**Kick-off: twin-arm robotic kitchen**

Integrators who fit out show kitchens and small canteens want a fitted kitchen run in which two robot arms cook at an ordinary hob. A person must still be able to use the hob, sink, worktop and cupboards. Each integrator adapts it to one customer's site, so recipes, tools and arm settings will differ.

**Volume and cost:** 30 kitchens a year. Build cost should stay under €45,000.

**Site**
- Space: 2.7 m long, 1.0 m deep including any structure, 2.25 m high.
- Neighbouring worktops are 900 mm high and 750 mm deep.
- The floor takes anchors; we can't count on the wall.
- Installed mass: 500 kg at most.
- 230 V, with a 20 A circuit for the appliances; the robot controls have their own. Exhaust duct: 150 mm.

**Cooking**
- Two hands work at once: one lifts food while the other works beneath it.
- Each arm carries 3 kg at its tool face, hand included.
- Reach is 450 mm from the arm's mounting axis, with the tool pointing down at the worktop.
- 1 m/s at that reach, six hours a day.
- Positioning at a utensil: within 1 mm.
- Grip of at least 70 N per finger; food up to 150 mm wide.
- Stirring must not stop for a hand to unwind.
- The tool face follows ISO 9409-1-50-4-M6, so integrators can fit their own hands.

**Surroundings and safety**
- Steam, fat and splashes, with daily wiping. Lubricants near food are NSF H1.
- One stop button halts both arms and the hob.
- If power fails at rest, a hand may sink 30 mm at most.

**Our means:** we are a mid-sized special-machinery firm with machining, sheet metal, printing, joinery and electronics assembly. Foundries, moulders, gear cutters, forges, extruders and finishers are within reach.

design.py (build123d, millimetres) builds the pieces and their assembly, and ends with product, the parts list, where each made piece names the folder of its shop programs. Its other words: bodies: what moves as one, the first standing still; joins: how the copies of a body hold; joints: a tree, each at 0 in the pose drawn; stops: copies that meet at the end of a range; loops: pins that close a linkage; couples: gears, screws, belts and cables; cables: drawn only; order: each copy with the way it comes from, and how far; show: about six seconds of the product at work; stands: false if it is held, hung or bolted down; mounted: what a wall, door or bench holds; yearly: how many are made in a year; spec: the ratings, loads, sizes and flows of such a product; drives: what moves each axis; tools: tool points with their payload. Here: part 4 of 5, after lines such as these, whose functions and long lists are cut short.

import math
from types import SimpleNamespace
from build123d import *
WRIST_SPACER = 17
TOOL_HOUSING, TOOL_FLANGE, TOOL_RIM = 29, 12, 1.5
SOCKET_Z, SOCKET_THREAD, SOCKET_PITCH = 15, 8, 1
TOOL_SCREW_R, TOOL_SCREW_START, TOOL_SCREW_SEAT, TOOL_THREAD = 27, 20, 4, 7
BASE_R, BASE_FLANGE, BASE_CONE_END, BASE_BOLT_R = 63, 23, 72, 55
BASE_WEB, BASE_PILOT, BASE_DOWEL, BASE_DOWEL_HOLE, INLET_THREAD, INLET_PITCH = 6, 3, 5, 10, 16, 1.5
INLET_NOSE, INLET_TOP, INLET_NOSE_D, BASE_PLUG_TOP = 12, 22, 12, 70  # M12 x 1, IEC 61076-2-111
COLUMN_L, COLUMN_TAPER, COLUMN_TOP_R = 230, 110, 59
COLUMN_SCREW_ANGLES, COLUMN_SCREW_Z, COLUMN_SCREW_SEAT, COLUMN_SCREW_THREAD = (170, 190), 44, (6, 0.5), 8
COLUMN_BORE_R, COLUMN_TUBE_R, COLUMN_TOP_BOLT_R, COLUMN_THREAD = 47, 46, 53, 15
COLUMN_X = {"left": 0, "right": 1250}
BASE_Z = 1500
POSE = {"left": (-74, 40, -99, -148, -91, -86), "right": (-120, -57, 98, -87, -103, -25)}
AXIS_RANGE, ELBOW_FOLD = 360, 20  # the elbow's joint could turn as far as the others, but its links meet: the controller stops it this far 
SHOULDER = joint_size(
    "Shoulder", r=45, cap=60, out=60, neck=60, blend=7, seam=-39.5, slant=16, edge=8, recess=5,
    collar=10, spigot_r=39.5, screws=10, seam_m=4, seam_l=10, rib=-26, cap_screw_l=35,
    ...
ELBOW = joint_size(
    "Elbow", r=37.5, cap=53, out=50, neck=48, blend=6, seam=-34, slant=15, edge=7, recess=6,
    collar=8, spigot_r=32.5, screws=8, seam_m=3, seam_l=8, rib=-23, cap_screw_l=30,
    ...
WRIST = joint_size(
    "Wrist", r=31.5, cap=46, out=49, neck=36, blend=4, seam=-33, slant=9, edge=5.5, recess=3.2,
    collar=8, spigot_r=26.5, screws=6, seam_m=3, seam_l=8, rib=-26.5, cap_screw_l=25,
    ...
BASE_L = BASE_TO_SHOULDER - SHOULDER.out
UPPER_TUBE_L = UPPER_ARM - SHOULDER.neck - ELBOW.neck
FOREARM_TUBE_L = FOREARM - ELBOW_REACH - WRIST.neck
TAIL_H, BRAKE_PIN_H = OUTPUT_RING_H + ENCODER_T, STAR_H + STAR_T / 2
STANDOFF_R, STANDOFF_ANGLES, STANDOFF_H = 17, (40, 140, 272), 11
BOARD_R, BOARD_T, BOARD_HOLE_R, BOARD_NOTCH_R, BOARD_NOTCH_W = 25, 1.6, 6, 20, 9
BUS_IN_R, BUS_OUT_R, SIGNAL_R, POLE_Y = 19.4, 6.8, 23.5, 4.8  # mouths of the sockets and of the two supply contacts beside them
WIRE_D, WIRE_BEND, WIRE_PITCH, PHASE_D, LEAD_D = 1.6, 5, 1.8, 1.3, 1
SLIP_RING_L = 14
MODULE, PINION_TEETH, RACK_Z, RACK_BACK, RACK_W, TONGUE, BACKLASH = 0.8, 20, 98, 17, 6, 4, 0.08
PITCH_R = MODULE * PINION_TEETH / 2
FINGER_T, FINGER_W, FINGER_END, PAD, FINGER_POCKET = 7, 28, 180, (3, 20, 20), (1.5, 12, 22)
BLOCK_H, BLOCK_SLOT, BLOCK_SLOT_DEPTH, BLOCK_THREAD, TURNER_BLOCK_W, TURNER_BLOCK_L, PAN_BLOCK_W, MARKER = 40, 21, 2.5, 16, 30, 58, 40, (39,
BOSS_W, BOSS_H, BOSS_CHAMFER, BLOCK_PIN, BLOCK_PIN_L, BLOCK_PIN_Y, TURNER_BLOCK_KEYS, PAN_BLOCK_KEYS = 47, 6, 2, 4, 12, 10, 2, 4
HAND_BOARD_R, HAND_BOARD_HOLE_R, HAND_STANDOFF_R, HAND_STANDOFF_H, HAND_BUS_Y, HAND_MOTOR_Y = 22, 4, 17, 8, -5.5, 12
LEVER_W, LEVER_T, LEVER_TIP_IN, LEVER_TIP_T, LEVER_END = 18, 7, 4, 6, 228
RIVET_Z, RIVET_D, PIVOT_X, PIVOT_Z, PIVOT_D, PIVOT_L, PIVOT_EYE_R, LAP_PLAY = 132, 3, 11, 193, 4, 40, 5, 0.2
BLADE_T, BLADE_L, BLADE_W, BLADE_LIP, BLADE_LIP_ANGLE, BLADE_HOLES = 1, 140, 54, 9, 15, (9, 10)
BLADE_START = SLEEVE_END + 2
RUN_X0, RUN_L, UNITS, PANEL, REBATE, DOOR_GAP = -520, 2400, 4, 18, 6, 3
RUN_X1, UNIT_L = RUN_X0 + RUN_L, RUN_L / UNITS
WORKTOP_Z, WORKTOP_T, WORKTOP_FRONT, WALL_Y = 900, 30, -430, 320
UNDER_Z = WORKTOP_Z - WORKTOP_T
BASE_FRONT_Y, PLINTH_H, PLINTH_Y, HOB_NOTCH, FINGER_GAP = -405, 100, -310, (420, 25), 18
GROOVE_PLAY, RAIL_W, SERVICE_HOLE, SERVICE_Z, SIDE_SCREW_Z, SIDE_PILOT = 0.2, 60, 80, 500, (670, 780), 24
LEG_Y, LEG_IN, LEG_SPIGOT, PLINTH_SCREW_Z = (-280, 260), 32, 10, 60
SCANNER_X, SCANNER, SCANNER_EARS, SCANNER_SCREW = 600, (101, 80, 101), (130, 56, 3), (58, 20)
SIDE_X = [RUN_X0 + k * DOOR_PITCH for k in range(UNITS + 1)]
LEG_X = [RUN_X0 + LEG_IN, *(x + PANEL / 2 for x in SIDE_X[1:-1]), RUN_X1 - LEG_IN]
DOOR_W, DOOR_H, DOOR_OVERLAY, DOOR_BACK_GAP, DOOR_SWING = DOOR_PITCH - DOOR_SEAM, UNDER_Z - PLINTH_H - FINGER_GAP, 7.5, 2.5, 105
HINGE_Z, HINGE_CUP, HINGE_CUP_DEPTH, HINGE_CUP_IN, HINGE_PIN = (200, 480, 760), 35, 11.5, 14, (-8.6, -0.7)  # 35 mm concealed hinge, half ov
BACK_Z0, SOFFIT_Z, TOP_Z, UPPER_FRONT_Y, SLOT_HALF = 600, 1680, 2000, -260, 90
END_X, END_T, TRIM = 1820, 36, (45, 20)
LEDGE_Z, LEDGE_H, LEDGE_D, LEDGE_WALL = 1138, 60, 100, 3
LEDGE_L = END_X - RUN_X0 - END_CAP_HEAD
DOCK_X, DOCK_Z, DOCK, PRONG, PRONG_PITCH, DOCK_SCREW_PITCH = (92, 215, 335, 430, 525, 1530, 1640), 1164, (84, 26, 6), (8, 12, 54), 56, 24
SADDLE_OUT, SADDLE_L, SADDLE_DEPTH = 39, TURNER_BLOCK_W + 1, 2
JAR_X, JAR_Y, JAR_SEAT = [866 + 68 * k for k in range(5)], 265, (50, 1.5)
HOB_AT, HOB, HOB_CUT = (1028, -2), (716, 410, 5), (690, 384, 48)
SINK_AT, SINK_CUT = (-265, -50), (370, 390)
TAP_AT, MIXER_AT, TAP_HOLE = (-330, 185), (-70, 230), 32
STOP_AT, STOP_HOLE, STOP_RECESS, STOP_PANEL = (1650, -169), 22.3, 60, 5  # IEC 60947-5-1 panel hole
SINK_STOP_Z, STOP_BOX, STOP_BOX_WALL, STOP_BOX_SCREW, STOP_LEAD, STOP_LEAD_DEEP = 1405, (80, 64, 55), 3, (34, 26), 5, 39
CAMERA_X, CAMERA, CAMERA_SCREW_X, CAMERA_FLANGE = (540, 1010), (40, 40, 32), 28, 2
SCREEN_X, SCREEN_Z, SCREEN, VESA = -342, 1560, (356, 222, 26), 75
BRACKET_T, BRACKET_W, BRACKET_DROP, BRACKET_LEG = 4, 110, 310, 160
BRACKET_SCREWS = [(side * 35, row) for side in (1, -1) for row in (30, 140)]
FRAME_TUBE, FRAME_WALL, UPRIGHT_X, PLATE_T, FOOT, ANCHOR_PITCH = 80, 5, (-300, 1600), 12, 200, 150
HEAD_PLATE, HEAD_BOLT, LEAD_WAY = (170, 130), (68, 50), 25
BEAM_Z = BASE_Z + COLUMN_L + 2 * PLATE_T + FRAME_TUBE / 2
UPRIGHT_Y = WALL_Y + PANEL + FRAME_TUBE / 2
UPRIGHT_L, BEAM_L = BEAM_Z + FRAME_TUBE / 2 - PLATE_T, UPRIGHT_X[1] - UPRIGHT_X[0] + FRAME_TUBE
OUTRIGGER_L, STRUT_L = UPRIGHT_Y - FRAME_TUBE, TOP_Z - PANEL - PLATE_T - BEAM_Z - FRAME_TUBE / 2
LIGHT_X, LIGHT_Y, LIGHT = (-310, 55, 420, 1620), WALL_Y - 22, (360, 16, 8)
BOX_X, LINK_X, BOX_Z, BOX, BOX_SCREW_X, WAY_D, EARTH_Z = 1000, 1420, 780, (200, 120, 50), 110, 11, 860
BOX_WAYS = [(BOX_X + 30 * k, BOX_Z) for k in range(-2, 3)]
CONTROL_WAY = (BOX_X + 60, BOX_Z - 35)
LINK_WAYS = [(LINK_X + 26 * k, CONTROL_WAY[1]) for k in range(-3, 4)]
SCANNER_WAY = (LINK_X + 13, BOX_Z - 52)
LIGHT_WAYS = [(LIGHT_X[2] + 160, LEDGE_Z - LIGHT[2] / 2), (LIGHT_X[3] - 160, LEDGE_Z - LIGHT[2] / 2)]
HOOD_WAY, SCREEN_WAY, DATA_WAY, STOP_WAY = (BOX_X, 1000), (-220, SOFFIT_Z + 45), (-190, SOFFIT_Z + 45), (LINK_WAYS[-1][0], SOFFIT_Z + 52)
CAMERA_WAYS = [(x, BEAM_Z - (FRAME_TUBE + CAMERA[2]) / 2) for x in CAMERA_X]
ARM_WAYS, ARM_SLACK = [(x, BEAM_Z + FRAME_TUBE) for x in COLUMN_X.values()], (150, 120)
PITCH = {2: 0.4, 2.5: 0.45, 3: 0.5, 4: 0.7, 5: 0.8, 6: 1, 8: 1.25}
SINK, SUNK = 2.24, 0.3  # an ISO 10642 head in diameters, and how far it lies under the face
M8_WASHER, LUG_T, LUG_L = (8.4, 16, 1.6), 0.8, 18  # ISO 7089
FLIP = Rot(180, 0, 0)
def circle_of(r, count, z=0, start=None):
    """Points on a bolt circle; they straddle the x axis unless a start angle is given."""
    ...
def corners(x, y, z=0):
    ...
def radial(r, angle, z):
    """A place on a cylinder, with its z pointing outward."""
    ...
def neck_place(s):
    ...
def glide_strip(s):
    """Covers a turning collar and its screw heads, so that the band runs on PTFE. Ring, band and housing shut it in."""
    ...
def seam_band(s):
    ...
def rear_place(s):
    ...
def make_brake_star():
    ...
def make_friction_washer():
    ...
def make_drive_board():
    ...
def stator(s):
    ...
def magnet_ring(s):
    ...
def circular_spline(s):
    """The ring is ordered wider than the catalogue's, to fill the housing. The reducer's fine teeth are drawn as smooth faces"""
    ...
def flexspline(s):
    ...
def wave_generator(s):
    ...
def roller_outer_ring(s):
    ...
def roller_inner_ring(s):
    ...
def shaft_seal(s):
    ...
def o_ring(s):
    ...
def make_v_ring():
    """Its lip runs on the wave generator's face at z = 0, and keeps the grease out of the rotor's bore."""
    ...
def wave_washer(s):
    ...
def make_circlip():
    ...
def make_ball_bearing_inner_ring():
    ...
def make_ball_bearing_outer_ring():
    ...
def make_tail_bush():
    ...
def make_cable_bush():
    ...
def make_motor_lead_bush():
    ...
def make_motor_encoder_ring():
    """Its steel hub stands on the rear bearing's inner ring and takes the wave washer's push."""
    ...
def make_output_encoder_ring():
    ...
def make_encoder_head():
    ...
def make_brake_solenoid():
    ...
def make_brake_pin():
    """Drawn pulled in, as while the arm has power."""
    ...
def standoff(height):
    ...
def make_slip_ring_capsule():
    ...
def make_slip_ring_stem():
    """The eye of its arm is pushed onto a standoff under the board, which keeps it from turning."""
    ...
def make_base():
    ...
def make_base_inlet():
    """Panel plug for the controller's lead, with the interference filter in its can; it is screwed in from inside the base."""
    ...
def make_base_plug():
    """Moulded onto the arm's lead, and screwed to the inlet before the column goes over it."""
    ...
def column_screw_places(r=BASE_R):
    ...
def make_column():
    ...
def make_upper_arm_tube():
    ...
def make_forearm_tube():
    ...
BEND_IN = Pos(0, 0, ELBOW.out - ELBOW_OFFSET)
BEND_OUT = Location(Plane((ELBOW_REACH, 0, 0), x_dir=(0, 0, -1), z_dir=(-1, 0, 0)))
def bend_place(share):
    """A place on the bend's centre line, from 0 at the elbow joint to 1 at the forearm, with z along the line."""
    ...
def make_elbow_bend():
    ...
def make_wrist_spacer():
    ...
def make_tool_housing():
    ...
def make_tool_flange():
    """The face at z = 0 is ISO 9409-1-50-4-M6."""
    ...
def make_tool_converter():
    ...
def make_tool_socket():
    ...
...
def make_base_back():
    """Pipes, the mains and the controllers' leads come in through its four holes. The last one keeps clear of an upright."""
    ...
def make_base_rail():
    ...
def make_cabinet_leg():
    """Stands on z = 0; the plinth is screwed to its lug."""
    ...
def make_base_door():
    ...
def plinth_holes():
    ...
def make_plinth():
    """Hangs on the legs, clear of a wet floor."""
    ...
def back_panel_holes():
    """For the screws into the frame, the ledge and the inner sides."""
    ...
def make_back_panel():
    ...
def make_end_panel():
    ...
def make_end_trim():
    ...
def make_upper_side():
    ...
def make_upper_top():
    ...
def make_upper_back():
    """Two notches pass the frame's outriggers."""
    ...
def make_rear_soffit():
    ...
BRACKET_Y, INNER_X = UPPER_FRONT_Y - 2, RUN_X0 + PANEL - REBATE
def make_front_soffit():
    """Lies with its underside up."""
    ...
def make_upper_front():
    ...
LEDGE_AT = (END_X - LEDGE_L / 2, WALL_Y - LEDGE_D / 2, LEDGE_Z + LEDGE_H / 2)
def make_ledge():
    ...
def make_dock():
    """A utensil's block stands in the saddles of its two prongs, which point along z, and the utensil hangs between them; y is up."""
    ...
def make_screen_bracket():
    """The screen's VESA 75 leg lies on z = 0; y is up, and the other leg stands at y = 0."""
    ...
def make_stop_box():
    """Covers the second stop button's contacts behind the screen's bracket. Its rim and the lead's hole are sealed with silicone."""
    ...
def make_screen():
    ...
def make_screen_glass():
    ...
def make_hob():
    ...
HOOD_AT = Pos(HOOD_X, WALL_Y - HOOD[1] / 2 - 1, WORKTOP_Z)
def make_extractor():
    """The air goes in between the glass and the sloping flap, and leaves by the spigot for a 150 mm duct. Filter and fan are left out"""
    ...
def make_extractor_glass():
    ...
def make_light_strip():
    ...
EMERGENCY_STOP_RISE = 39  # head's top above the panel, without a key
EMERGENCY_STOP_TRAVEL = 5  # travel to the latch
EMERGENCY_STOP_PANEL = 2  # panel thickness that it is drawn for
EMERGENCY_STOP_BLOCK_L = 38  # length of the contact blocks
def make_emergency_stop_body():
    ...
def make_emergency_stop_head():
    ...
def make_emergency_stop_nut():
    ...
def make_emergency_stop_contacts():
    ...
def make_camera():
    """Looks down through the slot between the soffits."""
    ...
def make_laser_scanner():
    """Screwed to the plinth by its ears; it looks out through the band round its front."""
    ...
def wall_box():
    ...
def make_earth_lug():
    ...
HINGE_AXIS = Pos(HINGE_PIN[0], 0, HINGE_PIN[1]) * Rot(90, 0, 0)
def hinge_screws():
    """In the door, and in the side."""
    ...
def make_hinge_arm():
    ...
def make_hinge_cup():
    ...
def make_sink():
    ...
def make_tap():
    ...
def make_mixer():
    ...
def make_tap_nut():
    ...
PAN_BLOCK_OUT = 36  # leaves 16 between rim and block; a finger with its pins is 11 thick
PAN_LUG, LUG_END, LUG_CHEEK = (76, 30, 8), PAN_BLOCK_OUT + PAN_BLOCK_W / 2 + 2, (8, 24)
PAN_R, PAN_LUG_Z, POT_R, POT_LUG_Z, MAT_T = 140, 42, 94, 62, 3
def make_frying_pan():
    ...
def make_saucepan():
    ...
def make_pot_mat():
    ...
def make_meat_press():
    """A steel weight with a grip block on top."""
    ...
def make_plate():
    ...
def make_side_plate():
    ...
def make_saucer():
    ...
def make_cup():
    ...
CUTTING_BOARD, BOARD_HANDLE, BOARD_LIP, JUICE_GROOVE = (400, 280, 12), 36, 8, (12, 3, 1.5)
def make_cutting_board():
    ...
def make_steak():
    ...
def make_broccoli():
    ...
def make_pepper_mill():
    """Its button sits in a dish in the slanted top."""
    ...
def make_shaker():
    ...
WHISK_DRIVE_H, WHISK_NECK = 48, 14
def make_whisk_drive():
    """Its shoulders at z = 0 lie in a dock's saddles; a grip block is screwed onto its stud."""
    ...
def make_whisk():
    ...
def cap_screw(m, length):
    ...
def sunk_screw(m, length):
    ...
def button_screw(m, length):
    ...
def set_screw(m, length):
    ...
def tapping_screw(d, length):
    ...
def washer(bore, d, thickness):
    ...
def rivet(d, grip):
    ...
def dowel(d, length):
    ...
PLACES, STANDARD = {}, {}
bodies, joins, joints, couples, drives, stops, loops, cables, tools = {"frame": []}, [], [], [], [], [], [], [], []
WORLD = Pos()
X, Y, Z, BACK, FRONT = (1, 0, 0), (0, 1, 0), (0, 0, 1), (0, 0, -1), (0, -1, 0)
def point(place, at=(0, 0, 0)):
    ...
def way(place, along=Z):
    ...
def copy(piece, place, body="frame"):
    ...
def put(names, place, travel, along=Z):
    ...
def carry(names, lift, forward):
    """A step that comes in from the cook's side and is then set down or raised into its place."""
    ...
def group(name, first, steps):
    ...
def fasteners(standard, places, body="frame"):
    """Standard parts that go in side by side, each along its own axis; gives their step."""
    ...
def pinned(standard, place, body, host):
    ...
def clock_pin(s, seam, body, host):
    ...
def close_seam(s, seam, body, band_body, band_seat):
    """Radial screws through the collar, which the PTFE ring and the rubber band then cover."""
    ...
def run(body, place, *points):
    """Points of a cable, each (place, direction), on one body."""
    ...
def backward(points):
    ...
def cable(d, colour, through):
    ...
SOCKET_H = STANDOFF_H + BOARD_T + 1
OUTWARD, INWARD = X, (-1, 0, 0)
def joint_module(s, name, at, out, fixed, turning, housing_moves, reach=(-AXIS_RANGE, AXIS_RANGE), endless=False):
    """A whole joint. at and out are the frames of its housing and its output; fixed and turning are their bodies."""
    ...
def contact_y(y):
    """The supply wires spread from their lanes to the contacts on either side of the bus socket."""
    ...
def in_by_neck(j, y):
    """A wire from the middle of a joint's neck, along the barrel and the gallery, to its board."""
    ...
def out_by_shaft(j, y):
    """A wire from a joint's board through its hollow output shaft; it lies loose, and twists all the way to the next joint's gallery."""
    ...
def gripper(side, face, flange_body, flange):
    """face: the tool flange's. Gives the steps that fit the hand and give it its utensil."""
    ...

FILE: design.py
def arm(side):
    """Gives the steps that build one arm with its hand and column, and hang it up."""
    q = [Rot(0, 0, a) for a in POSE[side]]
    shoulder, upper, fore, wrist_1, wrist_2, hand = (f"{side} {link}" for link in ("shoulder link", "upper arm", "forearm", "wrist 1 link", "wrist 2 link", "hand"))
    mount = Pos(COLUMN_X[side], 0, BASE_Z)
    base, inlet, lead_plug = copy("Base", mount), *(copy(piece, mount * Pos(0, 0, -BASE_WEB)) for piece in ("Base inlet", "Base plug"))
    into = lambda s, seam: seam * Pos(0, 0, -s.out)
    onto = lambda s, seam: seam * neck_place(s).inverse()

    out = into(SHOULDER, mount * Pos(0, 0, -BASE_L))
    j1 = joint_module(SHOULDER, f"{side} base", out * q[0], out, shoulder, "frame", True)
    out = into(SHOULDER, j1.neck)
    j2 = joint_module(SHOULDER, f"{side} shoulder", out * q[1], out, upper, shoulder, True)
    at = onto(ELBOW, j2.neck * Pos(0, 0, -UPPER_TUBE_L) * FLIP)
    j3 = joint_module(ELBOW, f"{side} elbow", at, at * q[2], upper, fore, False, (ELBOW_FOLD - POSE[side][2] % 360, 360 - ELBOW_FOLD - POSE[side][2] % 360))
    bend_at = j3.seam * BEND_IN.inverse()
    fore_seam = bend_at * BEND_OUT
    at = onto(WRIST, fore_seam * Pos(0, 0, -FOREARM_TUBE_L) * FLIP)
    j4 = joint_module(WRIST, f"{side} wrist 1", at, at * q[3], fore, wrist_1, False)
    at = onto(WRIST, j4.seam * Pos(0, 0, WRIST_SPACER))
    j5 = joint_module(WRIST, f"{side} wrist 2", at, at * q[4], wrist_1, wrist_2, False)
    at = onto(WRIST, j5.seam)
    j6 = joint_module(WRIST, f"{side} wrist 3", at, at * q[5], wrist_2, hand, False, endless=True)
    face, port = j6.seam * Pos(0, 0, TOOL_HOUSING + TOOL_FLANGE), j6.seam * radial(WRIST.r, 90, SOCKET_Z)

    upper_tube, bend, fore_tube = copy("Upper arm tube", j2.neck, upper), copy("Elbow bend", bend_at, fore), copy("Forearm tube", fore_seam, fore)
    spacer, tool_housing, flange = copy("Wrist spacer", j4.seam, wrist_1), copy("Tool housing", j6.seam, hand), copy("Tool flange", face, hand)
    converter, socket, plug = copy("Tool converter", face * Pos(0, 0, TOOL_RIM - TOOL_FLANGE), hand), copy("Tool socket", port, hand), copy("Tool plug", port * Rot(0, 0, -90), hand)
    joins.append([converter, flange, "glue"])
    output_seam = lambda j: close_seam(j.s, j.seam, j.turning, j.fixed, j.case)
    steps = [put(inlet, mount, 110, BACK), put(lead_plug, mount, 20), pinned(f"ISO2338 {BASE_DOWEL}x16", mount * Pos(BASE_BOLT_R, 0, -8), "frame", base),
             put(copy("Column", mount), mount, 40), fasteners("ISO4762 M6x35", [mount * Pos(p) * FLIP for p in circle_of(BASE_BOLT_R, 4, -BASE_FLANGE)]),
             *(fasteners("ISO7380 M3x6", [mount * p]) for p in column_screw_places(BASE_R - COLUMN_SCREW_SEAT[1])),
             j1.group, put("@" + j1.name, j1.seam, 30, BACK), *output_seam(j1),
             j2.group, put("@" + j2.name, j2.seam, 30, BACK), *output_seam(j2),
             group(upper, upper_tube, [clock_pin(SHOULDER, j2.neck, upper, upper_tube), clock_pin(ELBOW, j3.neck, upper, upper_tube)]),
             put("@" + upper, j2.neck, 30, BACK), *close_seam(SHOULDER, j2.neck, upper, upper, upper_tube),
             j3.group, put("@" + j3.name, j3.neck, 30), *close_seam(ELBOW, j3.neck, upper, upper, upper_tube),
             put(bend, j3.seam, 20), *output_seam(j3),
             group(fore, fore_tube, [clock_pin(WRIST, fore_seam, fore, fore_tube), clock_pin(WRIST, j4.neck, fore, fore_tube)]),
             put("@" + fore, fore_seam, 30, BACK), *close_seam(WRIST, fore_seam, fore, fore, fore_tube),
             j4.group, put("@" + j4.name, j4.neck, 30), *close_seam(WRIST, j4.neck, fore, fore, fore_tube),
             put(spacer, j4.seam, 30), *output_seam(j4), clock_pin(WRIST, j5.neck, wrist_1, spacer),
             j5.group, put("@" + j5.name, j5.neck, 30), *close_seam(WRIST, j5.neck, wrist_1, wrist_1, spacer),
             j6.group, put("@" + j6.name, j6.neck, 30), *output_seam(j5),
             put(tool_housing, j6.seam, 30), *output_seam(j6), put(socket, port, 20),
             group(hand, flange, [put(converter, face, 15, BACK)]), put("@" + hand, face, 30),
             fasteners("ISO4762 M3x12", [face * Pos(p) for p in circle_of(TOOL_SCREW_R, 4, -TOOL_SCREW_SEAT, TOOL_SCREW_START)], hand),
             *[step for j in (j1, j2, j3, j4, j5, j6) for step in j.closing]]

    for y, colour in ((WIRE_PITCH, "red"), (0, "white"), (-WIRE_PITCH, "black")):
        through_bend = [p for share in (0, 0.5, 1) for p in run(fore, bend_at * bend_place(share), ((0, y, 0), Z))]
        for through in (run("frame", mount, ((0, y, -BASE_WEB - 32), BACK)) + backward(out_by_shaft(j1, y)),
                        backward(in_by_neck(j1, y)) + backward(out_by_shaft(j2, y)),
                        backward(in_by_neck(j2, y)) + run(upper, j2.neck, ((y, 0, -UPPER_TUBE_L / 2), BACK)) + in_by_neck(j3, y),
                        out_by_shaft(j3, y) + through_bend + in_by_neck(j4, y),
                        out_by_shaft(j4, y) + in_by_neck(j5, y),
                        out_by_shaft(j5, y) + in_by_neck(j6, y)):
            cable(WIRE_D, colour, through)
        rear, stem, fan = j6.at * rear_place(WRIST), STANDOFF_H + BOARD_T + 0.8, (1, 0.4 * y, 0)
        cable(LEAD_D, colour, run(wrist_2, rear, ((-BUS_OUT_R, -contact_y(y), SOCKET_H), fan), ((-1.7, -y * 0.6, stem - 0.4), fan)))
        cable(LEAD_D, colour, run(hand, j6.out, ((0, y * 0.6, WRIST.floor - TAIL_H + SLIP_RING_L), Z), ((0, y * 0.6, WRIST.out + TOOL_HOUSING + TOOL_RIM - 8), Z)))
        cable(LEAD_D, colour, run(hand, j6.seam, ((y * 0.6, 12, TOOL_HOUSING + TOOL_RIM - 8), BACK), ((y * 0.6, 12, SOCKET_Z + 4), BACK), ((y * 0.6, 16, SOCKET_Z), Y), ((y * 0.6, WRIST.r - 9, SOCKET_Z), Y)))

    top = mount * Pos(0, 0, COLUMN_L)
    plate = copy("Head plate", top)
    steps += [*gripper(side, face, hand, flange), put(plug, port, 25), put(plate, top, 20), fasteners("ISO10642 M6x25", [top * Pos(p) for p in circle_of(COLUMN_TOP_BOLT_R, 6, PLATE_T - SUNK)])]
    return [group(f"{side} arm", base, steps), carry([f"@{side} arm"], -2, 900), fasteners("ISO4762 M8x20", [top * Pos(p) * FLIP for p in corners(*HEAD_BOLT)])]


TURNER_ANGLE = 10
RELEASE = 2 * math.pi * MODULE  # two teeth of stroke draw the pins clear of a block


def turner(hand, gripper_joint, slides, fingers):
    """Pads and pins hold its block; it comes out once the fingers have opened."""
    at = hand * Pos(0, 0, FINGER_END)
    block = copy("Turner block", at * FLIP, "turner")
    parts = [copy("Turner handle", at, "turner"), copy("Turner stem", at, "turner"), copy("Turner blade", at * Rot(0, 0, TURNER_ANGLE) * Pos(0, 0, TURNER_HANDLE + TURNER_STEM), "turner")]
    joints.append({"name": "turner", "type": "slide", "on": "left hand", "moves": "turner", "at": point(at), "axis": way(at, FRONT), "range": [0, 100], "loose": True,
                   "after": {gripper_joint: math.degrees(RELEASE / PITCH_R)}})
    opened = {name: [RELEASE * v for v in way(slide, X)] for slide, finger in zip(slides, fingers) for name in bodies[finger]}
    return [group("turner", block, [put(parts, at, 30)]), put("@turner", at, 50) | {"aside": opened}]


def tongs(hand, opening, slides, fingers, jaws):
    swing, arms, halves, sleeves = lever_angle(opening), ("tong lever 1", "tong lever 2"), [], []
    for slide, finger_body, finger, arm_body in zip(slides, fingers, jaws, arms):
        swung = slide * Pos(PIVOT_X, 0, PIVOT_Z) * Rot(0, swing, 0) * Pos(-PIVOT_X, 0, -PIVOT_Z)
        sleeve, lever = copy("Tong sleeve", slide, finger_body), copy("Tong lever", swung, arm_body)
        blade = copy("Tong blade", swung * Pos(LEVER_TIP_IN, 0, BLADE_START) * Rot(0, -90, 0), arm_body)
        joins.append([sleeve, finger, "snap"])
        joints.append({"name": arm_body, "type": "hinge", "on": finger_body, "moves": arm_body, "at": point(slide, (PIVOT_X, 0, PIVOT_Z)), "axis": way(slide, Y)})
        screws = fasteners("ISO7380 M3x6", [swung * Pos(LEVER_TIP_IN - BLADE_T, y, z) * Rot(0, -90, 0) for y, z in blade_holes()], arm_body)
        halves.append(group(arm_body, lever, [put(blade, swung, 10, INWARD), screws]))
        sleeves += [put(sleeve, slide, 30, X), pinned(f"ISO2338 {PIVOT_D}x{PIVOT_L}", slide * across(PIVOT_X, PIVOT_Z, -PIVOT_L / 2), finger_body, sleeve)]
    loops.append({"between": list(arms), "at": point(swung, (0, 0, RIVET_Z)), "axis": way(hand, Y)})
    pin = copy("Tong rivet", swung * across(0, RIVET_Z, LEVER_W / 2), arms[1])
    return [{"group": "tongs", "steps": [*halves, {"put": ["@" + arms[0]]}, put("@" + arms[1], swung, 60, Y), put(pin, swung, 30, Y), *sleeves]}, put("@tongs", hand, 70)]


FACING_FRONT = Rot(90, 0, 0)
FACING_BACK = Location(Plane((0, 0, 0), x_dir=(-1, 0, 0), z_dir=Y))
FACING_RIGHT = Location(Plane.YZ)
FACING_LEFT = Location(Plane((0, 0, 0), x_dir=(0, -1, 0), z_dir=(-1, 0, 0)))

def steel_frame():
    beam = copy("Beam", Pos(sum(UPRIGHT_X) / 2, 0, BEAM_Z))
    steps, tops = [{"put": [beam]}], []
    for x in COLUMN_X.values():
        pad = copy("Beam pad", Pos(x, 0, BASE_Z + COLUMN_L + PLATE_T))
        joins.append([pad, beam, "weld"])
        steps.append(put(pad, WORLD, 30, BACK))
    for x in UPRIGHT_X:
        outrigger = copy("Outrigger", Pos(x, UPRIGHT_Y / 2, BEAM_Z) * Rot(0, 0, 90))
        upright = copy("Upright", Location(Plane((x, UPRIGHT_Y, PLATE_T + UPRIGHT_L / 2), x_dir=Z, z_dir=FRONT)))
        foot = copy("Foot plate", Pos(x, UPRIGHT_Y, 0))
        strut, pad = copy("Strut", Pos(x, 0, TOP_Z - PANEL - PLATE_T - STRUT_L / 2) * Rot(0, 90, 0)), copy("Beam pad", Pos(x, 0, TOP_Z - PANEL - PLATE_T))
        joins.extend([*pair, "weld"] for pair in ((outrigger, beam), (upright, outrigger), (foot, upright), (strut, beam), (pad, strut)))
        tops.append(copy("Upright end cap", Pos(x, UPRIGHT_Y, PLATE_T + UPRIGHT_L)))
        joins.append([tops[-1], upright, "press"])
        steps += [put(outrigger, WORLD, 50, Y), put(upright, WORLD, 50, Y), put(foot, WORLD, 200, Y), put(strut, WORLD, 50), put(pad, WORLD, 30)]
    earth = Pos(UPRIGHT_X[1] - FRAME_TUBE / 2, UPRIGHT_Y, EARTH_Z) * FACING_LEFT * Rot(0, 0, -90)
    under = BEAM_Z - FRAME_TUBE / 2
    for wall in (Pos(x, 0, BEAM_Z) * side * Pos(0, 0, FRAME_TUBE / 2) for x in COLUMN_X.values() for side in (WORLD, FLIP)):
        joins.append([bush := copy("Beam bush", wall), beam, "press"])
        steps.append(put(bush, wall, 30))
    steps.append(put(tops, WORLD, 30))
    return steps + [put(copy("Earth lug", earth), earth, 20), fasteners("ISO7380 M5x8", [earth * Pos(0, 0, LUG_T)]),
                    put([copy("Camera", Pos(x, 0, under)) for x in CAMERA_X], WORLD, 30, BACK), fasteners("ISO7380 M5x8", [p for x in CAMERA_X for p in camera_screws(x, under - CAMERA_FLANGE)])]


def door(name, side_x):
    """Hung on the side at its left."""
    leaf = copy("Base door", Pos(side_x + PANEL - DOOR_OVERLAY + DOOR_W, BASE_FRONT_Y, PLINTH_H) * FACING_BACK, name)
    hinges = [Pos(side_x + PANEL, DOOR_BACK_Y, z) * FACING_RIGHT for z in HINGE_Z]
    pairs = [[copy("Hinge arm", at), copy("Hinge cup", at, name)] for at in hinges]
    in_door, in_side = ([at * screw for at in hinges for screw in screws] for screws in hinge_screws())
    joints.append({"name": name, "type": "hinge", "on": "frame", "moves": name, "at": point(hinges[1] * HINGE_AXIS), "axis": way(WORLD, BACK), "range": [0, DOOR_SWING], "holds_by": pairs[1]})
    return [group(name, leaf, [*(put(pair, WORLD, 30, Y) for pair in pairs), fasteners("TAPPING 3.5x13", in_door, name)]), put("@" + name, WORLD, 100, FRONT),
            {"put": fasteners("TAPPING 3.5x13", in_side)["put"], "path": [point(WORLD, (40, 0, 0)), point(WORLD, (0, RAIL_W, 0)), point(WORLD, (0, 0, 750))]}]


def glue(piece, *others):
    joins.extend([piece, other, "glue"] for other in others)


def carcass():
    """The base units are glued up as one, on bare faces, and levelled on their legs. Gives the steps, and what the worktop lies on."""
    bottom, back = copy("Base bottom", Pos(RUN_X0, SIDE_FRONT_Y, PLINTH_H)), copy("Base back", Pos(RUN_X0, WALL_Y + PANEL - REBATE, PLINTH_H + PANEL) * FACING_FRONT)
    sides = [copy("Base side", Pos(x, 0, 0) * FACING_RIGHT) for x in SIDE_X]
    rails = [copy("Base rail", Pos(RUN_X0, y, UNDER_Z) * FLIP) for y in (SIDE_FRONT_Y + RAIL_W, WALL_Y)]
    legs, plinth_at = [copy("Cabinet leg", Pos(x, y)) for y in LEG_Y for x in LEG_X], Pos(RUN_X0, PLINTH_Y, DOOR_GAP) * FACING_FRONT
    scanner_at = Pos(SCANNER_X, PLINTH_Y - PANEL, PLINTH_H / 2) * FACING_FRONT
    for piece in (bottom, back, *rails):
        glue(piece, *sides)
    glue(back, bottom)
    joins.extend([leg, bottom, "press"] for leg in legs)
    return [group("carcass", bottom, [put(sides, WORLD, 30), put(back, WORLD, 30, Y), put(rails, WORLD, 30), put(legs, WORLD, 30, BACK)]), put("@carcass", WORLD, 800, FRONT),
            put(copy("Plinth", plinth_at), WORLD, 100, FRONT), fasteners("TAPPING 4.2x38", [plinth_at * Pos(p) for p in plinth_holes()]),
            put(copy("Laser scanner", scanner_at), WORLD, 120, FRONT), fasteners("TAPPING 4.2x16", [scanner_at * Pos(p) for p in corners(*SCANNER_SCREW, SCANNER_EARS[2])])], sides + rails


STOP_PLACE = Pos(*STOP_AT, SOFFIT_Z + PANEL - STOP_PANEL) * FLIP * Rot(0, 0, 90)


SINK_STOP_PLACE = Pos(SCREEN_X, BRACKET_Y, SINK_STOP_Z) * FACING_FRONT


def stop_button(name, place, panel_t):
    body, contacts, head = copy("Stop button body", place), copy("Stop button contacts", place), copy("Stop button head", place, name)
    nut = copy("Stop button nut", place * Pos(0, 0, EMERGENCY_STOP_PANEL - panel_t))
    joints.append({"name": name, "type": "slide", "on": "frame", "moves": name, "at": point(place, (0, 0, EMERGENCY_STOP_RISE)), "axis": way(place, BACK),
                   "range": [0, EMERGENCY_STOP_TRAVEL], "holds_by": [body, head]})
    return [put([body, head], place, 40), put(nut, place, 30, BACK), put(contacts, place, 30, BACK)]


def cabinets():
    back_at = Pos(RUN_X0, WALL_Y + PANEL, BACK_Z0) * FACING_FRONT
    back, ledge, worktop = copy("Back panel", back_at), copy("Ledge", Pos(LEDGE_AT)), copy("Worktop", Pos(0, 0, UNDER_Z))
    (base_steps, bearers), (to_frame, to_ledge, to_sides) = carcass(), back_panel_holes()
    front_x = [RUN_X0 + (k + 1) * UNIT_L - DOOR_GAP / 2 for k in range(UNITS)]
    end = copy("End panel", Pos(END_X, UPPER_FRONT_Y + TRIM[1], WORKTOP_Z) * FACING_RIGHT)
    trim = copy("End trim", Location(Plane((END_X, UPPER_FRONT_Y, WORKTOP_Z), x_dir=Z, z_dir=Y)))
    uppers = [copy("Upper side", Pos(RUN_X0, UPPER_Y, SOFFIT_Z) * FACING_RIGHT), copy("Upper side", Pos(RUN_X1, WALL_Y + PANEL, SOFFIT_Z) * FACING_LEFT)]
    top = copy("Upper top", Pos(INNER_X, UPPER_Y, TOP_Z - PANEL))
    soffits = [copy("Rear soffit", Pos(INNER_X, SLOT_HALF, SOFFIT_Z)), copy("Front soffit", Pos(INNER_X, -SLOT_HALF, SOFFIT_Z + PANEL) * FLIP)]
    upper_back = copy("Upper back", Pos(RUN_X0 + PANEL, WALL_Y + PANEL, SOFFIT_Z + PANEL) * FACING_FRONT)
    upper_fronts = [copy("Upper front", Pos(x, UPPER_FRONT_Y, SOFFIT_Z) * FACING_BACK) for x in front_x]
    glue(worktop, *bearers)  # on dabs of silicone, which let it grow with the heat
    glue(end, worktop, back, trim, *soffits)
    glue(soffits[0], back, upper_back)
    glue(upper_back, top, *uppers)
    for upper in uppers:
        glue(upper, top, *soffits)
    for front in upper_fronts:  # fixed panels: the unit houses the beam and stores nothing
        glue(front, top, soffits[1])
    docks = [Pos(x, WALL_Y - LEDGE_D, DOCK_Z) * FACING_FRONT for x in DOCK_X]
    lights = [copy("Light strip", Pos(x, LIGHT_Y, LEDGE_Z)) for x in LIGHT_X]
    glue(ledge, *lights)
    joins.append([ledge_cap := copy("Ledge end cap", Pos(END_X - LEDGE_L, *LEDGE_AT[1:]) * FACING_LEFT), ledge, "press"])
    hob, sink = copy("Hob", Pos(*HOB_AT, WORKTOP_Z)), copy("Sink", Pos(*SINK_AT, WORKTOP_Z))
    hood = [copy("Extractor", HOOD_AT), copy("Extractor glass", HOOD_AT)]
    glue(worktop, hob, sink, hood[0])  # bedded in silicone; their clips under the worktop are left out
    taps = [copy("Tap", Pos(*TAP_AT, WORKTOP_Z) * Rot(0, 0, -22)), copy("Mixer", Pos(*MIXER_AT, WORKTOP_Z) * Rot(0, 0, -100))]
    # The hoses, the waste pipe and the extractor's duct belong to the building and are left out
    nuts = [copy("Tap nut", Pos(*at, UNDER_Z)) for at in (TAP_AT, MIXER_AT)]
    bracket_at, screen_at = Pos(SCREEN_X, BRACKET_Y, SOFFIT_Z) * FACING_BACK, Pos(SCREEN_X, BRACKET_Y, SCREEN_Z) * FACING_BACK
    bracket, screen = copy("Screen bracket", bracket_at), [copy("Screen", screen_at), copy("Screen glass", screen_at)]
    boxes, top_screws = [Pos(x, WALL_Y, BOX_Z) * FACING_FRONT for x in (BOX_X, LINK_X)], [Pos(x, 0, TOP_Z) * Pos(p) for x in UPRIGHT_X for p in corners(*HEAD_BOLT)]
    lower = [put(back, WORLD, 500, FRONT), fasteners("ISO10642 M5x25", [back_at * Pos(*p, PANEL - SUNK) for p in to_frame]),
             put([copy(piece, at) for piece, at in zip(("Supply box", "Link box"), boxes)], WORLD, 100, FRONT),
             fasteners("TAPPING 4.2x16", [at * Pos(side * BOX_SCREW_X, 0, 3) for at in boxes for side in (1, -1)]),
             *base_steps, fasteners("TAPPING 4.2x38", [back_at * Pos(*p, 0) * FLIP for p in to_sides]), *(step for k in range(UNITS) for step in door(f"door {k + 1}", SIDE_X[k])),
             put(ledge, WORLD, 700, FRONT), fasteners("TAPPING 4.2x25", [back_at * Pos(*p, 0) * FLIP for p in to_ledge]),
             put(ledge_cap, WORLD, 30, INWARD), put(lights, WORLD, 30, BACK), put([copy("Dock", p) for p in docks], WORLD, 60, FRONT),
             fasteners("TAPPING 4.2x13", [p * Pos(side * DOCK_SCREW_PITCH / 2, 0, DOCK[2]) for p in docks for side in (1, -1)]),
             group("worktop", worktop, [put(sink, WORLD, 200), put(taps, WORLD, 60), put(nuts, WORLD, 50, BACK)]), carry(["@worktop"], 155, 800), put(hood, WORLD, 800, FRONT), carry([hob], 60, 800)]
    upper = [put(end, WORLD, 100, X), put(trim, WORLD, 50, FRONT), put(soffits, WORLD, 2500, X), *stop_button("stop button", STOP_PLACE, STOP_PANEL),
             put(upper_back, WORLD, 200), put(uppers[0], WORLD, 50, INWARD), put(uppers[1], WORLD, 50, X),
             put(top, WORLD, 50), fasteners("ISO7089 M8", top_screws), fasteners("ISO7380 M8x30", [p * Pos(0, 0, M8_WASHER[2]) for p in top_screws]),
             put(upper_fronts, WORLD, 50, FRONT), put(bracket, WORLD, 50, BACK),
             fasteners("TAPPING 4.2x16", [bracket_at * Pos(x, -BRACKET_T, row) * Rot(90, 0, 0) for x, row in BRACKET_SCREWS]),
             *stop_button("sink stop button", SINK_STOP_PLACE, BRACKET_T), put(copy("Stop box", SINK_STOP_PLACE * Pos(0, 0, -BRACKET_T)), WORLD, 60, Y),
             fasteners("TAPPING 4.2x16", [SINK_STOP_PLACE * Pos(p) for p in corners(*STOP_BOX_SCREW)]), put(screen, WORLD, 50, FRONT),
             fasteners("ISO4762 M4x10", [screen_at * Pos(p) for p in corners(VESA / 2, VESA / 2, BRACKET_T)])]
    return lower, upper


def appliance_lead(d, *corners, colour="black"):
    """Straight runs between the corners, with bends of four diameters."""
    corners, points = [Vector(p) for p in corners], []
    for k, (a, b) in enumerate(zip(corners, corners[1:])):
        along = (b - a).normalized()
        points += [(a + along * 4 * d * bool(k), along), (b - along * 4 * d * (k < len(corners) - 2), along)]
    cable(d, colour, run("frame", WORLD, *points))


def hob_lead(d, x):
    y = HOB_AT[1] + HOB_CUT[1] / 3
    appliance_lead(d, (x, y, WORKTOP_Z - HOB_CUT[2]), (x, y, BOX_Z), (x, WALL_Y - BOX[2], BOX_Z))


def from_screen(x, z):
    under = SOFFIT_Z - 20
    return [(x, BRACKET_Y, under), (x, 10 - SLOT_HALF, under), (x, 10 - SLOT_HALF, z)]


def wire_appliances():
    """The leads run behind the back panel, and through it into the supply box."""
    behind, lug_x = UPRIGHT_Y, UPRIGHT_X[1] - FRAME_TUBE / 2 - 2.6
    screen_end, left_end, hood_end, right_end, earth_end = ([(x, behind, z), (x, WALL_Y, z)] for x, z in BOX_WAYS)
    for left, right in zip(LIGHT_X[:2], LIGHT_X[1:]):
        appliance_lead(3, (left + LIGHT[0] / 2, LIGHT_Y, LIGHT_WAYS[0][1]), (right - LIGHT[0] / 2, LIGHT_Y, LIGHT_WAYS[0][1]))
    for (x, z), end in zip(LIGHT_WAYS, (left_end, right_end)):
        appliance_lead(3, (x, LIGHT_Y + LIGHT[1] / 2, z), (x, behind, z), (end[0][0], behind, z), *end)
    x, z = HOOD_WAY
    appliance_lead(6, (x, WALL_Y - 1, z), (x, behind, z), *hood_end)
    hob_lead(9, BOX_X)
    appliance_lead(4, *from_screen(*SCREEN_WAY), (SCREEN_WAY[0], behind, SCREEN_WAY[1]), (SCREEN_WAY[0], behind, BOX_Z), *screen_end)
    appliance_lead(3.6, (lug_x, behind, EARTH_Z - LUG_L), (lug_x, behind, BOX_Z), *earth_end, colour="green")


def wire_controls():
    """Each lead drops to a level of its own behind the mains leads, and runs to the link box. An arm's has slack enough to lower the arm off its column and unplug it."""
    behind, (along, across) = UPRIGHT_Y + 22, ARM_SLACK
    control_end, *ends, stop_end = ([(x, behind, z), (x, WALL_Y, z)] for x, z in LINK_WAYS)
    arms = [[(x, 0, BASE_Z - BASE_WEB + BASE_PLUG_TOP), (x, 0, z), (x + along, 0, z), (x + along, across, z), (x, across, z)] for x, z in ARM_WAYS]
    cameras = [[(x, CAMERA[1] / 2, z)] for x, z in CAMERA_WAYS]
    for k, (d, start, end) in enumerate(zip((5, 8, 5, 5, 8), (from_screen(*DATA_WAY), arms[0], *cameras, arms[1]), ends)):
        (x, _, z), level = start[-1], BASE_Z + 20 * k
        appliance_lead(d, *start, (x, behind, z), (x, behind, level), (end[0][0], behind, level), *end, colour="grey")
    (x, z), y = STOP_WAY, STOP_AT[1]
    appliance_lead(5, (STOP_AT[0] - EMERGENCY_STOP_BLOCK_L / 2, y, z), (x, y, z), (x, behind, z), *stop_end)
    x, z = CONTROL_WAY
    appliance_lead(5, (x, WALL_Y, z), (x, behind, z), *control_end, colour="grey")
    hob_lead(5, LINK_WAYS[0][0])
    (x, z), low = SCANNER_WAY, PLINTH_H / 2
    appliance_lead(5, (SCANNER_X, PLINTH_Y - PANEL, low), (SCANNER_X, behind, low), (x, behind, low), (x, behind, z), (x, WALL_Y, z))
    # The second stop button's lead enters its box from below, so that no water runs in along it, and is tied along the beam to the first button.
    x, y, low, under, beside, aside = SCREEN_X, BRACKET_Y + STOP_LEAD_DEEP, SINK_STOP_Z - 62, SOFFIT_Z - 20, -FRAME_TUBE / 2 - 4, STOP_AT[0] + 70
    appliance_lead(STOP_LEAD, (x, y, SINK_STOP_Z - EMERGENCY_STOP_BLOCK_L / 2), (x, y, low), (x, y + 43, low), (x, y + 43, under), (x, beside, under), (x, beside, BEAM_Z), (aside, beside, BEAM_Z),
                   (aside, STOP_AT[1], BEAM_Z), (aside, STOP_AT[1], STOP_WAY[1]), (STOP_AT[0] + EMERGENCY_STOP_BLOCK_L / 2, STOP_AT[1], STOP_WAY[1]))


STEAK_LIFT = 90


def tableware():
    """Laid from the back to the front."""
    steps, worktop, hob_z = [], "Worktop-1", WORKTOP_Z + HOB[2]

    def lay(piece, place, on, lift=2):
        name = copy(piece, place)
        joins.append([name, on, "rests"])
        steps.append(carry([name], lift, 800))
        return name

    def lay_with_block(piece, place, on, block_at, under):
        name, at = lay(piece, place, on), place * block_at
        block, marker = copy("Pan block", at), copy("Marker plate", at * Pos(0, 0, BLOCK_H))
        glue(marker, block)
        fitting = [group(block, block, [pinned(f"ISO2338 {BLOCK_PIN}x{BLOCK_PIN_L}", at * Pos(0, BLOCK_PIN_Y, BLOCK_PIN_L / 2) * FLIP, "frame", block), put(marker, WORLD, 10)]),
                   put("@" + block, WORLD, 30), fasteners(f"ISO4762 M6x{20 if under > 4 else 16}", [at * Pos(0, 0, -under) * FLIP])]
        steps[-1:] = [group(name, name, fitting), {**steps[-1], "put": ["@" + name]}]

    for piece, place in (("Pepper mill", Pos(JAR_X[0], JAR_Y) * Rot(0, 0, 170)), ("Shaker", Pos(JAR_X[3], JAR_Y))):
        lay(piece, Pos(0, 0, LEDGE_Z + LEDGE_H - JAR_SEAT[1]) * place, "Ledge-1", 330)
        steps[-1]["path"].pop()
    hung = Pos(DOCK_X[-1], WALL_Y - LEDGE_D - SADDLE_OUT, DOCK_Z - SADDLE_DEPTH)
    whisk = [copy("Whisk drive", hung), *[copy("Whisk", hung * Pos(x, 0, -WHISK_NECK) * Rot(0, 0, 45)) for x in (-17, 17)]]
    joins.append([whisk[0], f"Dock-{len(DOCK_X)}", "rests"])
    steps += [{"group": "whisk", "steps": [{"put": whisk}, put(copy("Turner block", hung * Pos(0, 0, WHISK_DRIVE_H) * Rot(0, 0, 90)), WORLD, 30)]}, carry(["@whisk"], 4, 800)]
    side_plate = lay("Side plate", Pos(1650, 70, WORKTOP_Z), worktop)
    for at in ((1680, 100), (1635, 28)):
        lay("Broccoli", Pos(*at, WORKTOP_Z + 4), side_plate, 25)
    lay("Plate", Pos(1585, -215, WORKTOP_Z), worktop)
    pot = Pos(1225, 20, hob_z) * Rot(0, 0, -50)
    lay_with_block("Saucepan", pot * Pos(0, 0, MAT_T), lay("Pot mat", pot * Rot(0, 0, 25), "Hob-1"), Pos(POT_R + PAN_BLOCK_OUT, 0, POT_LUG_Z), PAN_LUG[2])
    lay_with_block("Frying pan", Pos(862, -8, hob_z) * Rot(0, 0, -131), "Hob-1", Pos(PAN_R + PAN_BLOCK_OUT, 0, PAN_LUG_Z), PAN_LUG[2])
    lay_with_block("Meat press", Pos(868, -178, hob_z), "Hob-1", Pos(0, 0, 10), 2)
    lay("Cutting board", Pos(456, -8, WORKTOP_Z), worktop)
    steak = Pos(520, -20, WORKTOP_Z + CUTTING_BOARD[2]) * Rot(0, 0, -45)
    joints.append({"name": "steak", "type": "slide", "on": "frame", "moves": "steak", "at": point(steak), "axis": way(WORLD), "range": [0, STEAK_LIFT], "loose": True})
    steps.append(carry([copy("Steak", steak, "steak")], 2, 800))
    lay("Cup", Pos(577, -304, WORKTOP_Z + 4), lay("Saucer", Pos(577, -304, WORKTOP_Z), worktop), 15)
    return steps


frame_steps, (lower_steps, upper_steps) = steel_frame(), cabinets()
wire_appliances()
wire_controls()
order = frame_steps + lower_steps + arm("left") + arm("right") + upper_steps + tableware()


def copies(name, piece):
    return [place * piece for place in PLACES[name]]


if __name__ == "__main__":
    assembly = Compound(children=[
        *copies("Beam", make_beam()),  # Beam
        *copies("Beam pad", make_beam_pad()),  # Beam pad
        *copies("Beam bush", make_beam_bush()),  # Beam bush
        *copies("Outrigger", make_outrigger()),  # Outrigger
        *copies("Upright", make_upright()),  # Upright
        *copies("Upright end cap", end_cap()),  # Upright end cap
        *copies("Foot plate", make_foot_plate()),  # Foot plate
        *copies("Strut", make_strut()),  # Strut
        *copies("Earth lug", make_earth_lug()),  # Earth lug
        *copies("Camera", make_camera()),  # Camera
        *copies("Back panel", make_back_panel()),  # Back panel
        *copies("Ledge", make_ledge()),  # Ledge
        *copies("Ledge end cap", end_cap(LEDGE_D, LEDGE_H, LEDGE_WALL)),  # Ledge end cap
        *copies("Base side", make_base_side()),  # Base side
        *copies("Base bottom", make_base_bottom()),  # Base bottom
        *copies("Base back", make_base_back()),  # Base back
        *copies("Base rail", make_base_rail()),  # Base rail
        *copies("Cabinet leg", make_cabinet_leg()),  # Cabinet leg
        *copies("Plinth", make_plinth()),  # Plinth
        *copies("Worktop", make_worktop()),  # Worktop
        *copies("End panel", make_end_panel()),  # End panel
        *copies("End trim", make_end_trim()),  # End trim
        *copies("Upper side", make_upper_side()),  # Upper side
        *copies("Upper top", make_upper_top()),  # Upper top
        *copies("Rear soffit", make_rear_soffit()),  # Rear soffit
        *copies("Front soffit", make_front_soffit()),  # Front soffit
        *copies("Upper back", make_upper_back()),  # Upper back
        *copies("Upper front", make_upper_front()),  # Upper front
        *copies("Light strip", make_light_strip()),  # Light strip
        *copies("Hob", make_hob()),  # Hob
        *copies("Sink", make_sink()),  # Sink
        *copies("Extractor", make_extractor()),  # Extractor
        *copies("Extractor glass", make_extractor_glass()),  # Extractor glass
        *copies("Tap", make_tap()),  # Tap
        *copies("Mixer", make_mixer()),  # Mixer
        *copies("Tap nut", make_tap_nut()),  # Tap nut
        *copies("Screen bracket", make_screen_bracket()),  # Screen bracket
        *copies("Screen", make_screen()),  # Screen
        *copies("Screen glass", make_screen_glass()),  # Screen glass
        *copies("Supply box", wall_box()),  # Supply box
        *copies("Link box", wall_box()),  # Link box
        *copies("Stop button body", make_emergency_stop_body()),  # Stop button body
        *copies("Stop button head", make_emergency_stop_head()),  # Stop button head
        *copies("Stop button nut", make_emergency_stop_nut()),  # Stop button nut
        *copies("Stop button contacts", make_emergency_stop_contacts()),  # Stop button contacts
        *copies("Stop box", make_stop_box()),  # Stop box
        *copies("Laser scanner", make_laser_scanner()),  # Laser scanner
        *copies("Base door", make_base_door()),  # Base door
        *copies("Hinge arm", make_hinge_arm()),  # Hinge arm
        *copies("Hinge cup", make_hinge_cup()),  # Hinge cup
        *copies("Dock", make_dock()),  # Dock
        *copies("Base", make_base()),  # Base
        *copies("Base inlet", make_base_inlet()),  # Base inlet
        *copies("Base plug", make_base_plug()),  # Base plug
        *copies("Shoulder housing", make_shoulder_housing()),  # Shoulder housing
        *copies("Shoulder stator", stator(SHOULDER)),  # Shoulder stator
        *copies("Shoulder end shield", make_shoulder_end_shield()),  # Shoulder end shield
        *copies("Shoulder circular spline", circular_spline(SHOULDER)),  # Shoulder circular spline
        *copies("Shoulder spacer sleeve", make_shoulder_spacer_sleeve()),  # Shoulder spacer sleeve
        *copies("Shoulder bearing housing", make_shoulder_bearing_housing()),  # Shoulder bearing housing
        *copies("Shoulder roller outer ring", roller_outer_ring(SHOULDER)),  # Shoulder roller outer ring
        *copies("Shoulder shaft seal", shaft_seal(SHOULDER)),  # Shoulder shaft seal
        *copies("Shoulder O-ring", o_ring(SHOULDER)),  # Shoulder O-ring
        *copies("Shoulder wave washer", wave_washer(SHOULDER)),  # Shoulder wave washer
        *copies("Shoulder rotor shaft", make_shoulder_rotor_shaft()),  # Shoulder rotor shaft
        *copies("Shoulder magnet ring", magnet_ring(SHOULDER)),  # Shoulder magnet ring
        *copies("Shoulder wave generator", wave_generator(SHOULDER)),  # Shoulder wave generator
        *copies("Shoulder output shaft", make_shoulder_output_shaft()),  # Shoulder output shaft
        *copies("Shoulder flexspline", flexspline(SHOULDER)),  # Shoulder flexspline
        *copies("Shoulder roller inner ring", roller_inner_ring(SHOULDER)),  # Shoulder roller inner ring
        *copies("Shoulder output flange", make_shoulder_output_flange()),  # Shoulder output flange
        *copies("Shoulder clamp washer", make_shoulder_clamp_washer()),  # Shoulder clamp washer
        *copies("Ball bearing inner ring", make_ball_bearing_inner_ring()),  # Ball bearing inner ring
        *copies("Ball bearing outer ring", make_ball_bearing_outer_ring()),  # Ball bearing outer ring
        *copies("Tail bush", make_tail_bush()),  # Tail bush
        *copies("Cable bush", make_cable_bush()),  # Cable bush
        *copies("Motor encoder ring", make_motor_encoder_ring()),  # Motor encoder ring
        *copies("Brake star", make_brake_star()),  # Brake star
        *copies("Friction washer", make_friction_washer()),  # Friction washer
        *copies("Circlip", make_circlip()),  # Circlip
        *copies("V-ring", make_v_ring()),  # V-ring
        *copies("Output encoder ring", make_output_encoder_ring()),  # Output encoder ring
        *copies("Brake solenoid", make_brake_solenoid()),  # Brake solenoid
        *copies("Brake pin", make_brake_pin()),  # Brake pin
        *copies("Encoder head", make_encoder_head()),  # Encoder head
        *copies("Motor lead bush", make_motor_lead_bush()),  # Motor lead bush
        *copies("Standoff", standoff(STANDOFF_H)),  # Standoff
        *copies("Short standoff", standoff(HAND_STANDOFF_H)),  # Short standoff
        *copies("Drive board", make_drive_board()),  # Drive board
        *copies("Shoulder cap", make_shoulder_cap()),  # Shoulder cap
        *copies("Shoulder cap gasket", make_shoulder_cap_gasket()),  # Shoulder cap gasket
        *copies("Elbow housing", make_elbow_housing()),  # Elbow housing
        *copies("Elbow stator", stator(ELBOW)),  # Elbow stator
        *copies("Elbow end shield", make_elbow_end_shield()),  # Elbow end shield
        *copies("Elbow circular spline", circular_spline(ELBOW)),  # Elbow circular spline
        *copies("Elbow spacer sleeve", make_elbow_spacer_sleeve()),  # Elbow spacer sleeve
        *copies("Elbow bearing housing", make_elbow_bearing_housing()),  # Elbow bearing housing
        *copies("Elbow roller outer ring", roller_outer_ring(ELBOW)),  # Elbow roller outer ring
        *copies("Elbow shaft seal", shaft_seal(ELBOW)),  # Elbow shaft seal
        *copies("Elbow O-ring", o_ring(ELBOW)),  # Elbow O-ring
        *copies("Elbow wave washer", wave_washer(ELBOW)),  # Elbow wave washer
        *copies("Elbow rotor shaft", make_elbow_rotor_shaft()),  # Elbow rotor shaft
        *copies("Elbow magnet ring", magnet_ring(ELBOW)),  # Elbow magnet ring
        *copies("Elbow wave generator", wave_generator(ELBOW)),  # Elbow wave generator
        *copies("Elbow output shaft", make_elbow_output_shaft()),  # Elbow output shaft
        *copies("Elbow flexspline", flexspline(ELBOW)),  # Elbow flexspline
        *copies("Elbow roller inner ring", roller_inner_ring(ELBOW)),  # Elbow roller inner ring
        *copies("Elbow output flange", make_elbow_output_flange()),  # Elbow output flange
        *copies("Elbow clamp washer", make_elbow_clamp_washer()),  # Elbow clamp washer
        *copies("Elbow cap", make_elbow_cap()),  # Elbow cap
        *copies("Elbow cap gasket", make_elbow_cap_gasket()),  # Elbow cap gasket
        *copies("Wrist housing", make_wrist_housing()),  # Wrist housing
        *copies("Wrist stator", stator(WRIST)),  # Wrist stator
        *copies("Wrist end shield", make_wrist_end_shield()),  # Wrist end shield
        *copies("Wrist circular spline", circular_spline(WRIST)),  # Wrist circular spline
        *copies("Wrist spacer sleeve", make_wrist_spacer_sleeve()),  # Wrist spacer sleeve
        *copies("Wrist bearing housing", make_wrist_bearing_housing()),  # Wrist bearing housing
        *copies("Wrist roller outer ring", roller_outer_ring(WRIST)),  # Wrist roller outer ring
        *copies("Wrist shaft seal", shaft_seal(WRIST)),  # Wrist shaft seal
        *copies("Wrist O-ring", o_ring(WRIST)),  # Wrist O-ring
        *copies("Wrist wave washer", wave_washer(WRIST)),  # Wrist wave washer
        *copies("Wrist rotor shaft", make_wrist_rotor_shaft()),  # Wrist rotor shaft
        *copies("Wrist magnet ring", magnet_ring(WRIST)),  # Wrist magnet ring
        *copies("Wrist wave generator", wave_generator(WRIST)),  # Wrist wave generator
        *copies("Wrist output shaft", make_wrist_output_shaft()),  # Wrist output shaft
        *copies("Wrist flexspline", flexspline(WRIST)),  # Wrist flexspline
        *copies("Wrist roller inner ring", roller_inner_ring(WRIST)),  # Wrist roller inner ring
        *copies("Wrist output flange", make_wrist_output_flange()),  # Wrist output flange
        *copies("Wrist clamp washer", make_wrist_clamp_washer()),  # Wrist clamp washer
        *copies("Wrist cap", make_wrist_cap()),  # Wrist cap
        *copies("Wrist cap gasket", make_wrist_cap_gasket()),  # Wrist cap gasket
        *copies("Slip ring capsule", make_slip_ring_capsule()),  # Slip ring capsule
        *copies("Slip ring stem", make_slip_ring_stem()),  # Slip ring stem
        *copies("Upper arm tube", make_upper_arm_tube()),  # Upper arm tube
        *copies("Elbow bend", make_elbow_bend()),  # Elbow bend
        *copies("Forearm tube", make_forearm_tube()),  # Forearm tube
        *copies("Wrist spacer", make_wrist_spacer()),  # Wrist spacer
        *copies("Tool housing", make_tool_housing()),  # Tool housing
        *copies("Tool flange", make_tool_flange()),  # Tool flange
        *copies("Tool converter", make_tool_converter()),  # Tool converter
        *copies("Tool socket", make_tool_socket()),  # Tool socket
        *copies("Tool plug", make_tool_plug()),  # Tool plug
        *copies("Column", make_column()),  # Column
        *copies("Shoulder seam ring", make_shoulder_seam_ring()),  # Shoulder seam ring
        *copies("Shoulder seam band", seam_band(SHOULDER)),  # Shoulder seam band
        *copies("Shoulder glide strip", glide_strip(SHOULDER)),  # Shoulder glide strip
        *copies("Elbow seam ring", make_elbow_seam_ring()),  # Elbow seam ring
        *copies("Elbow seam band", seam_band(ELBOW)),  # Elbow seam band
        *copies("Elbow glide strip", glide_strip(ELBOW)),  # Elbow glide strip
        *copies("Wrist seam ring", make_wrist_seam_ring()),  # Wrist seam ring
        *copies("Wrist seam band", seam_band(WRIST)),  # Wrist seam band
        *copies("Wrist glide strip", glide_strip(WRIST)),  # Wrist glide strip
        *copies("Head plate", make_head_plate()),  # Head plate
        *copies("Coupling", make_coupling()),  # Coupling
        *copies("Gripper body", make_gripper_body()),  # Gripper body
        *copies("Gripper head", make_gripper_head()),  # Gripper head
        *copies("Status lamp", make_status_lamp()),  # Status lamp
        *copies("Lead sleeve", make_lead_sleeve()),  # Lead sleeve
        *copies("Gripper board", make_gripper_board()),  # Gripper board
        *copies("Gripper motor", make_gripper_motor()),  # Gripper motor
        *copies("Gripper motor shaft", make_gripper_motor_shaft()),  # Gripper motor shaft
        *copies("Pinion", make_pinion()),  # Pinion
        *copies("Gripper cover", make_gripper_cover()),  # Gripper cover
        *copies("Rack", make_rack()),  # Rack
        *copies("Finger", make_finger()),  # Finger
        *copies("Finger pad", make_finger_pad()),  # Finger pad
        *copies("Key pin", make_key_pin()),  # Key pin
        *copies("Slot shutter", make_slot_shutter()),  # Slot shutter
        *copies("Turner block", make_turner_block()),  # Turner block
        *copies("Turner handle", make_turner_handle()),  # Turner handle
        *copies("Turner stem", make_turner_stem()),  # Turner stem
        *copies("Turner blade", make_turner_blade()),  # Turner blade
        *copies("Tong sleeve", make_tong_sleeve()),  # Tong sleeve
        *copies("Tong lever", make_tong_lever()),  # Tong lever
        *copies("Tong rivet", rivet(RIVET_D, LEVER_W)),  # Tong rivet
        *copies("Tong blade", make_tong_blade()),  # Tong blade
        *copies("Pepper mill", make_pepper_mill()),  # Pepper mill
        *copies("Shaker", make_shaker()),  # Shaker
        *copies("Whisk drive", make_whisk_drive()),  # Whisk drive
        *copies("Whisk", make_whisk()),  # Whisk
        *copies("Side plate", make_side_plate()),  # Side plate
        *copies("Broccoli", make_broccoli()),  # Broccoli
        *copies("Plate", make_plate()),  # Plate
        *copies("Pot mat", make_pot_mat()),  # Pot mat
        *copies("Saucepan", make_saucepan()),  # Saucepan
        *copies("Pan block", make_pan_block()),  # Pan block
        *copies("Marker plate", make_marker_plate()),  # Marker plate
        *copies("Frying pan", make_frying_pan()),  # Frying pan
        *copies("Meat press", make_meat_press()),  # Meat press

        *copies("Cutting board", make_cutting_board()),  # Cutting board
        *copies("Steak", make_steak()),  # Steak
        *copies("Saucer", make_saucer()),  # Saucer
        *copies("Cup", make_cup()),  # Cup
        *copies("Button screw M2.5x6", button_screw(2.5, 6)),  # Button screw M2.5x6
        *copies("Button screw M3x6", button_screw(3, 6)),  # Button screw M3x6
        *copies("Button screw M4x6", button_screw(4, 6)),  # Button screw M4x6
        *copies("Button screw M5x8", button_screw(5, 8)),  # Button screw M5x8
        *copies("Button screw M8x30", button_screw(8, 30)),  # Button screw M8x30
        *copies("Cap screw M2x6", cap_screw(2, 6)),  # Cap screw M2x6
        *copies("Cap screw M3x12", cap_screw(3, 12)),  # Cap screw M3x12
        *copies("Cap screw M3x25", cap_screw(3, 25)),  # Cap screw M3x25
        *copies("Cap screw M3x30", cap_screw(3, 30)),  # Cap screw M3x30
        *copies("Cap screw M3x35", cap_screw(3, 35)),  # Cap screw M3x35
        *copies("Cap screw M3x45", cap_screw(3, 45)),  # Cap screw M3x45
        *copies("Cap screw M3x50", cap_screw(3, 50)),  # Cap screw M3x50
        *copies("Cap screw M4x10", cap_screw(4, 10)),  # Cap screw M4x10
        *copies("Cap screw M4x25", cap_screw(4, 25)),  # Cap screw M4x25
        *copies("Cap screw M4x55", cap_screw(4, 55)),  # Cap screw M4x55
        *copies("Cap screw M5x25", cap_screw(5, 25)),  # Cap screw M5x25
        *copies("Cap screw M6x14", cap_screw(6, 14)),  # Cap screw M6x14
        *copies("Cap screw M6x16", cap_screw(6, 16)),  # Cap screw M6x16
        *copies("Cap screw M6x20", cap_screw(6, 20)),  # Cap screw M6x20
        *copies("Cap screw M6x35", cap_screw(6, 35)),  # Cap screw M6x35
        *copies("Cap screw M8x20", cap_screw(8, 20)),  # Cap screw M8x20
        *copies("Countersunk screw M3x8", sunk_screw(3, 8)),  # Countersunk screw M3x8
        *copies("Countersunk screw M4x10", sunk_screw(4, 10)),  # Countersunk screw M4x10
        *copies("Countersunk screw M5x25", sunk_screw(5, 25)),  # Countersunk screw M5x25
        *copies("Countersunk screw M6x25", sunk_screw(6, 25)),  # Countersunk screw M6x25
        *copies("Dowel 2x12", dowel(2, 12)),  # Dowel 2x12
        *copies("Dowel 3x8", dowel(3, 8)),  # Dowel 3x8
        *copies("Dowel 4x12", dowel(4, 12)),  # Dowel 4x12
        *copies("Dowel 4x40", dowel(4, 40)),  # Dowel 4x40
        *copies("Dowel 5x16", dowel(5, 16)),  # Dowel 5x16
        *copies("Dowel 6x12", dowel(6, 12)),  # Dowel 6x12
        *copies("Set screw M4x4", set_screw(4, 4)),  # Set screw M4x4
        *copies("Tapping screw 3.5x13", tapping_screw(3.5, 13)),  # Tapping screw 3.5x13
        *copies("Tapping screw 4.2x13", tapping_screw(4.2, 13)),  # Tapping screw 4.2x13
        *copies("Tapping screw 4.2x16", tapping_screw(4.2, 16)),  # Tapping screw 4.2x16
        *copies("Tapping screw 4.2x25", tapping_screw(4.2, 25)),  # Tapping screw 4.2x25
        *copies("Tapping screw 4.2x38", tapping_screw(4.2, 38)),  # Tapping screw 4.2x38
        *copies("Washer M8", washer(*M8_WASHER)),  # Washer M8
    ])

GREY, DARK, GLOSS = "#85888d paint", "#23252a paint", "#c4c7ce paint"
ALU, BLACK, STEEL = "aluminium 6061-T6", "#1b1b1d anodised aluminium", "mild steel S235"


def made(piece, material, finish, **more):
    return {piece: {"folder": piece.lower().replace(" ", "_"), "material": material, "finish": finish, **more}}


def bought(piece, name, material, finish, grams, **more):
    return {piece: {"bought": name, "material": material, "finish": finish, "grams": grams, **more}}


def thread(male, d, start, end, pitch=None):
    return {"male": male, "d": d, "pitch": pitch or PITCH[d], "from": list(start), "to": list(end)}


def bought_standoff(piece, height):
    return bought(piece, f"male-female hexagon standoff M2.5 x {height} + 5, brass", "brass", "brass", round(height / 8, 1),
                  threads=[thread(True, 2.5, (0, 0, 0), (0, 0, -5)), thread(False, 2.5, (0, 0, height), (0, 0, height - 6))])
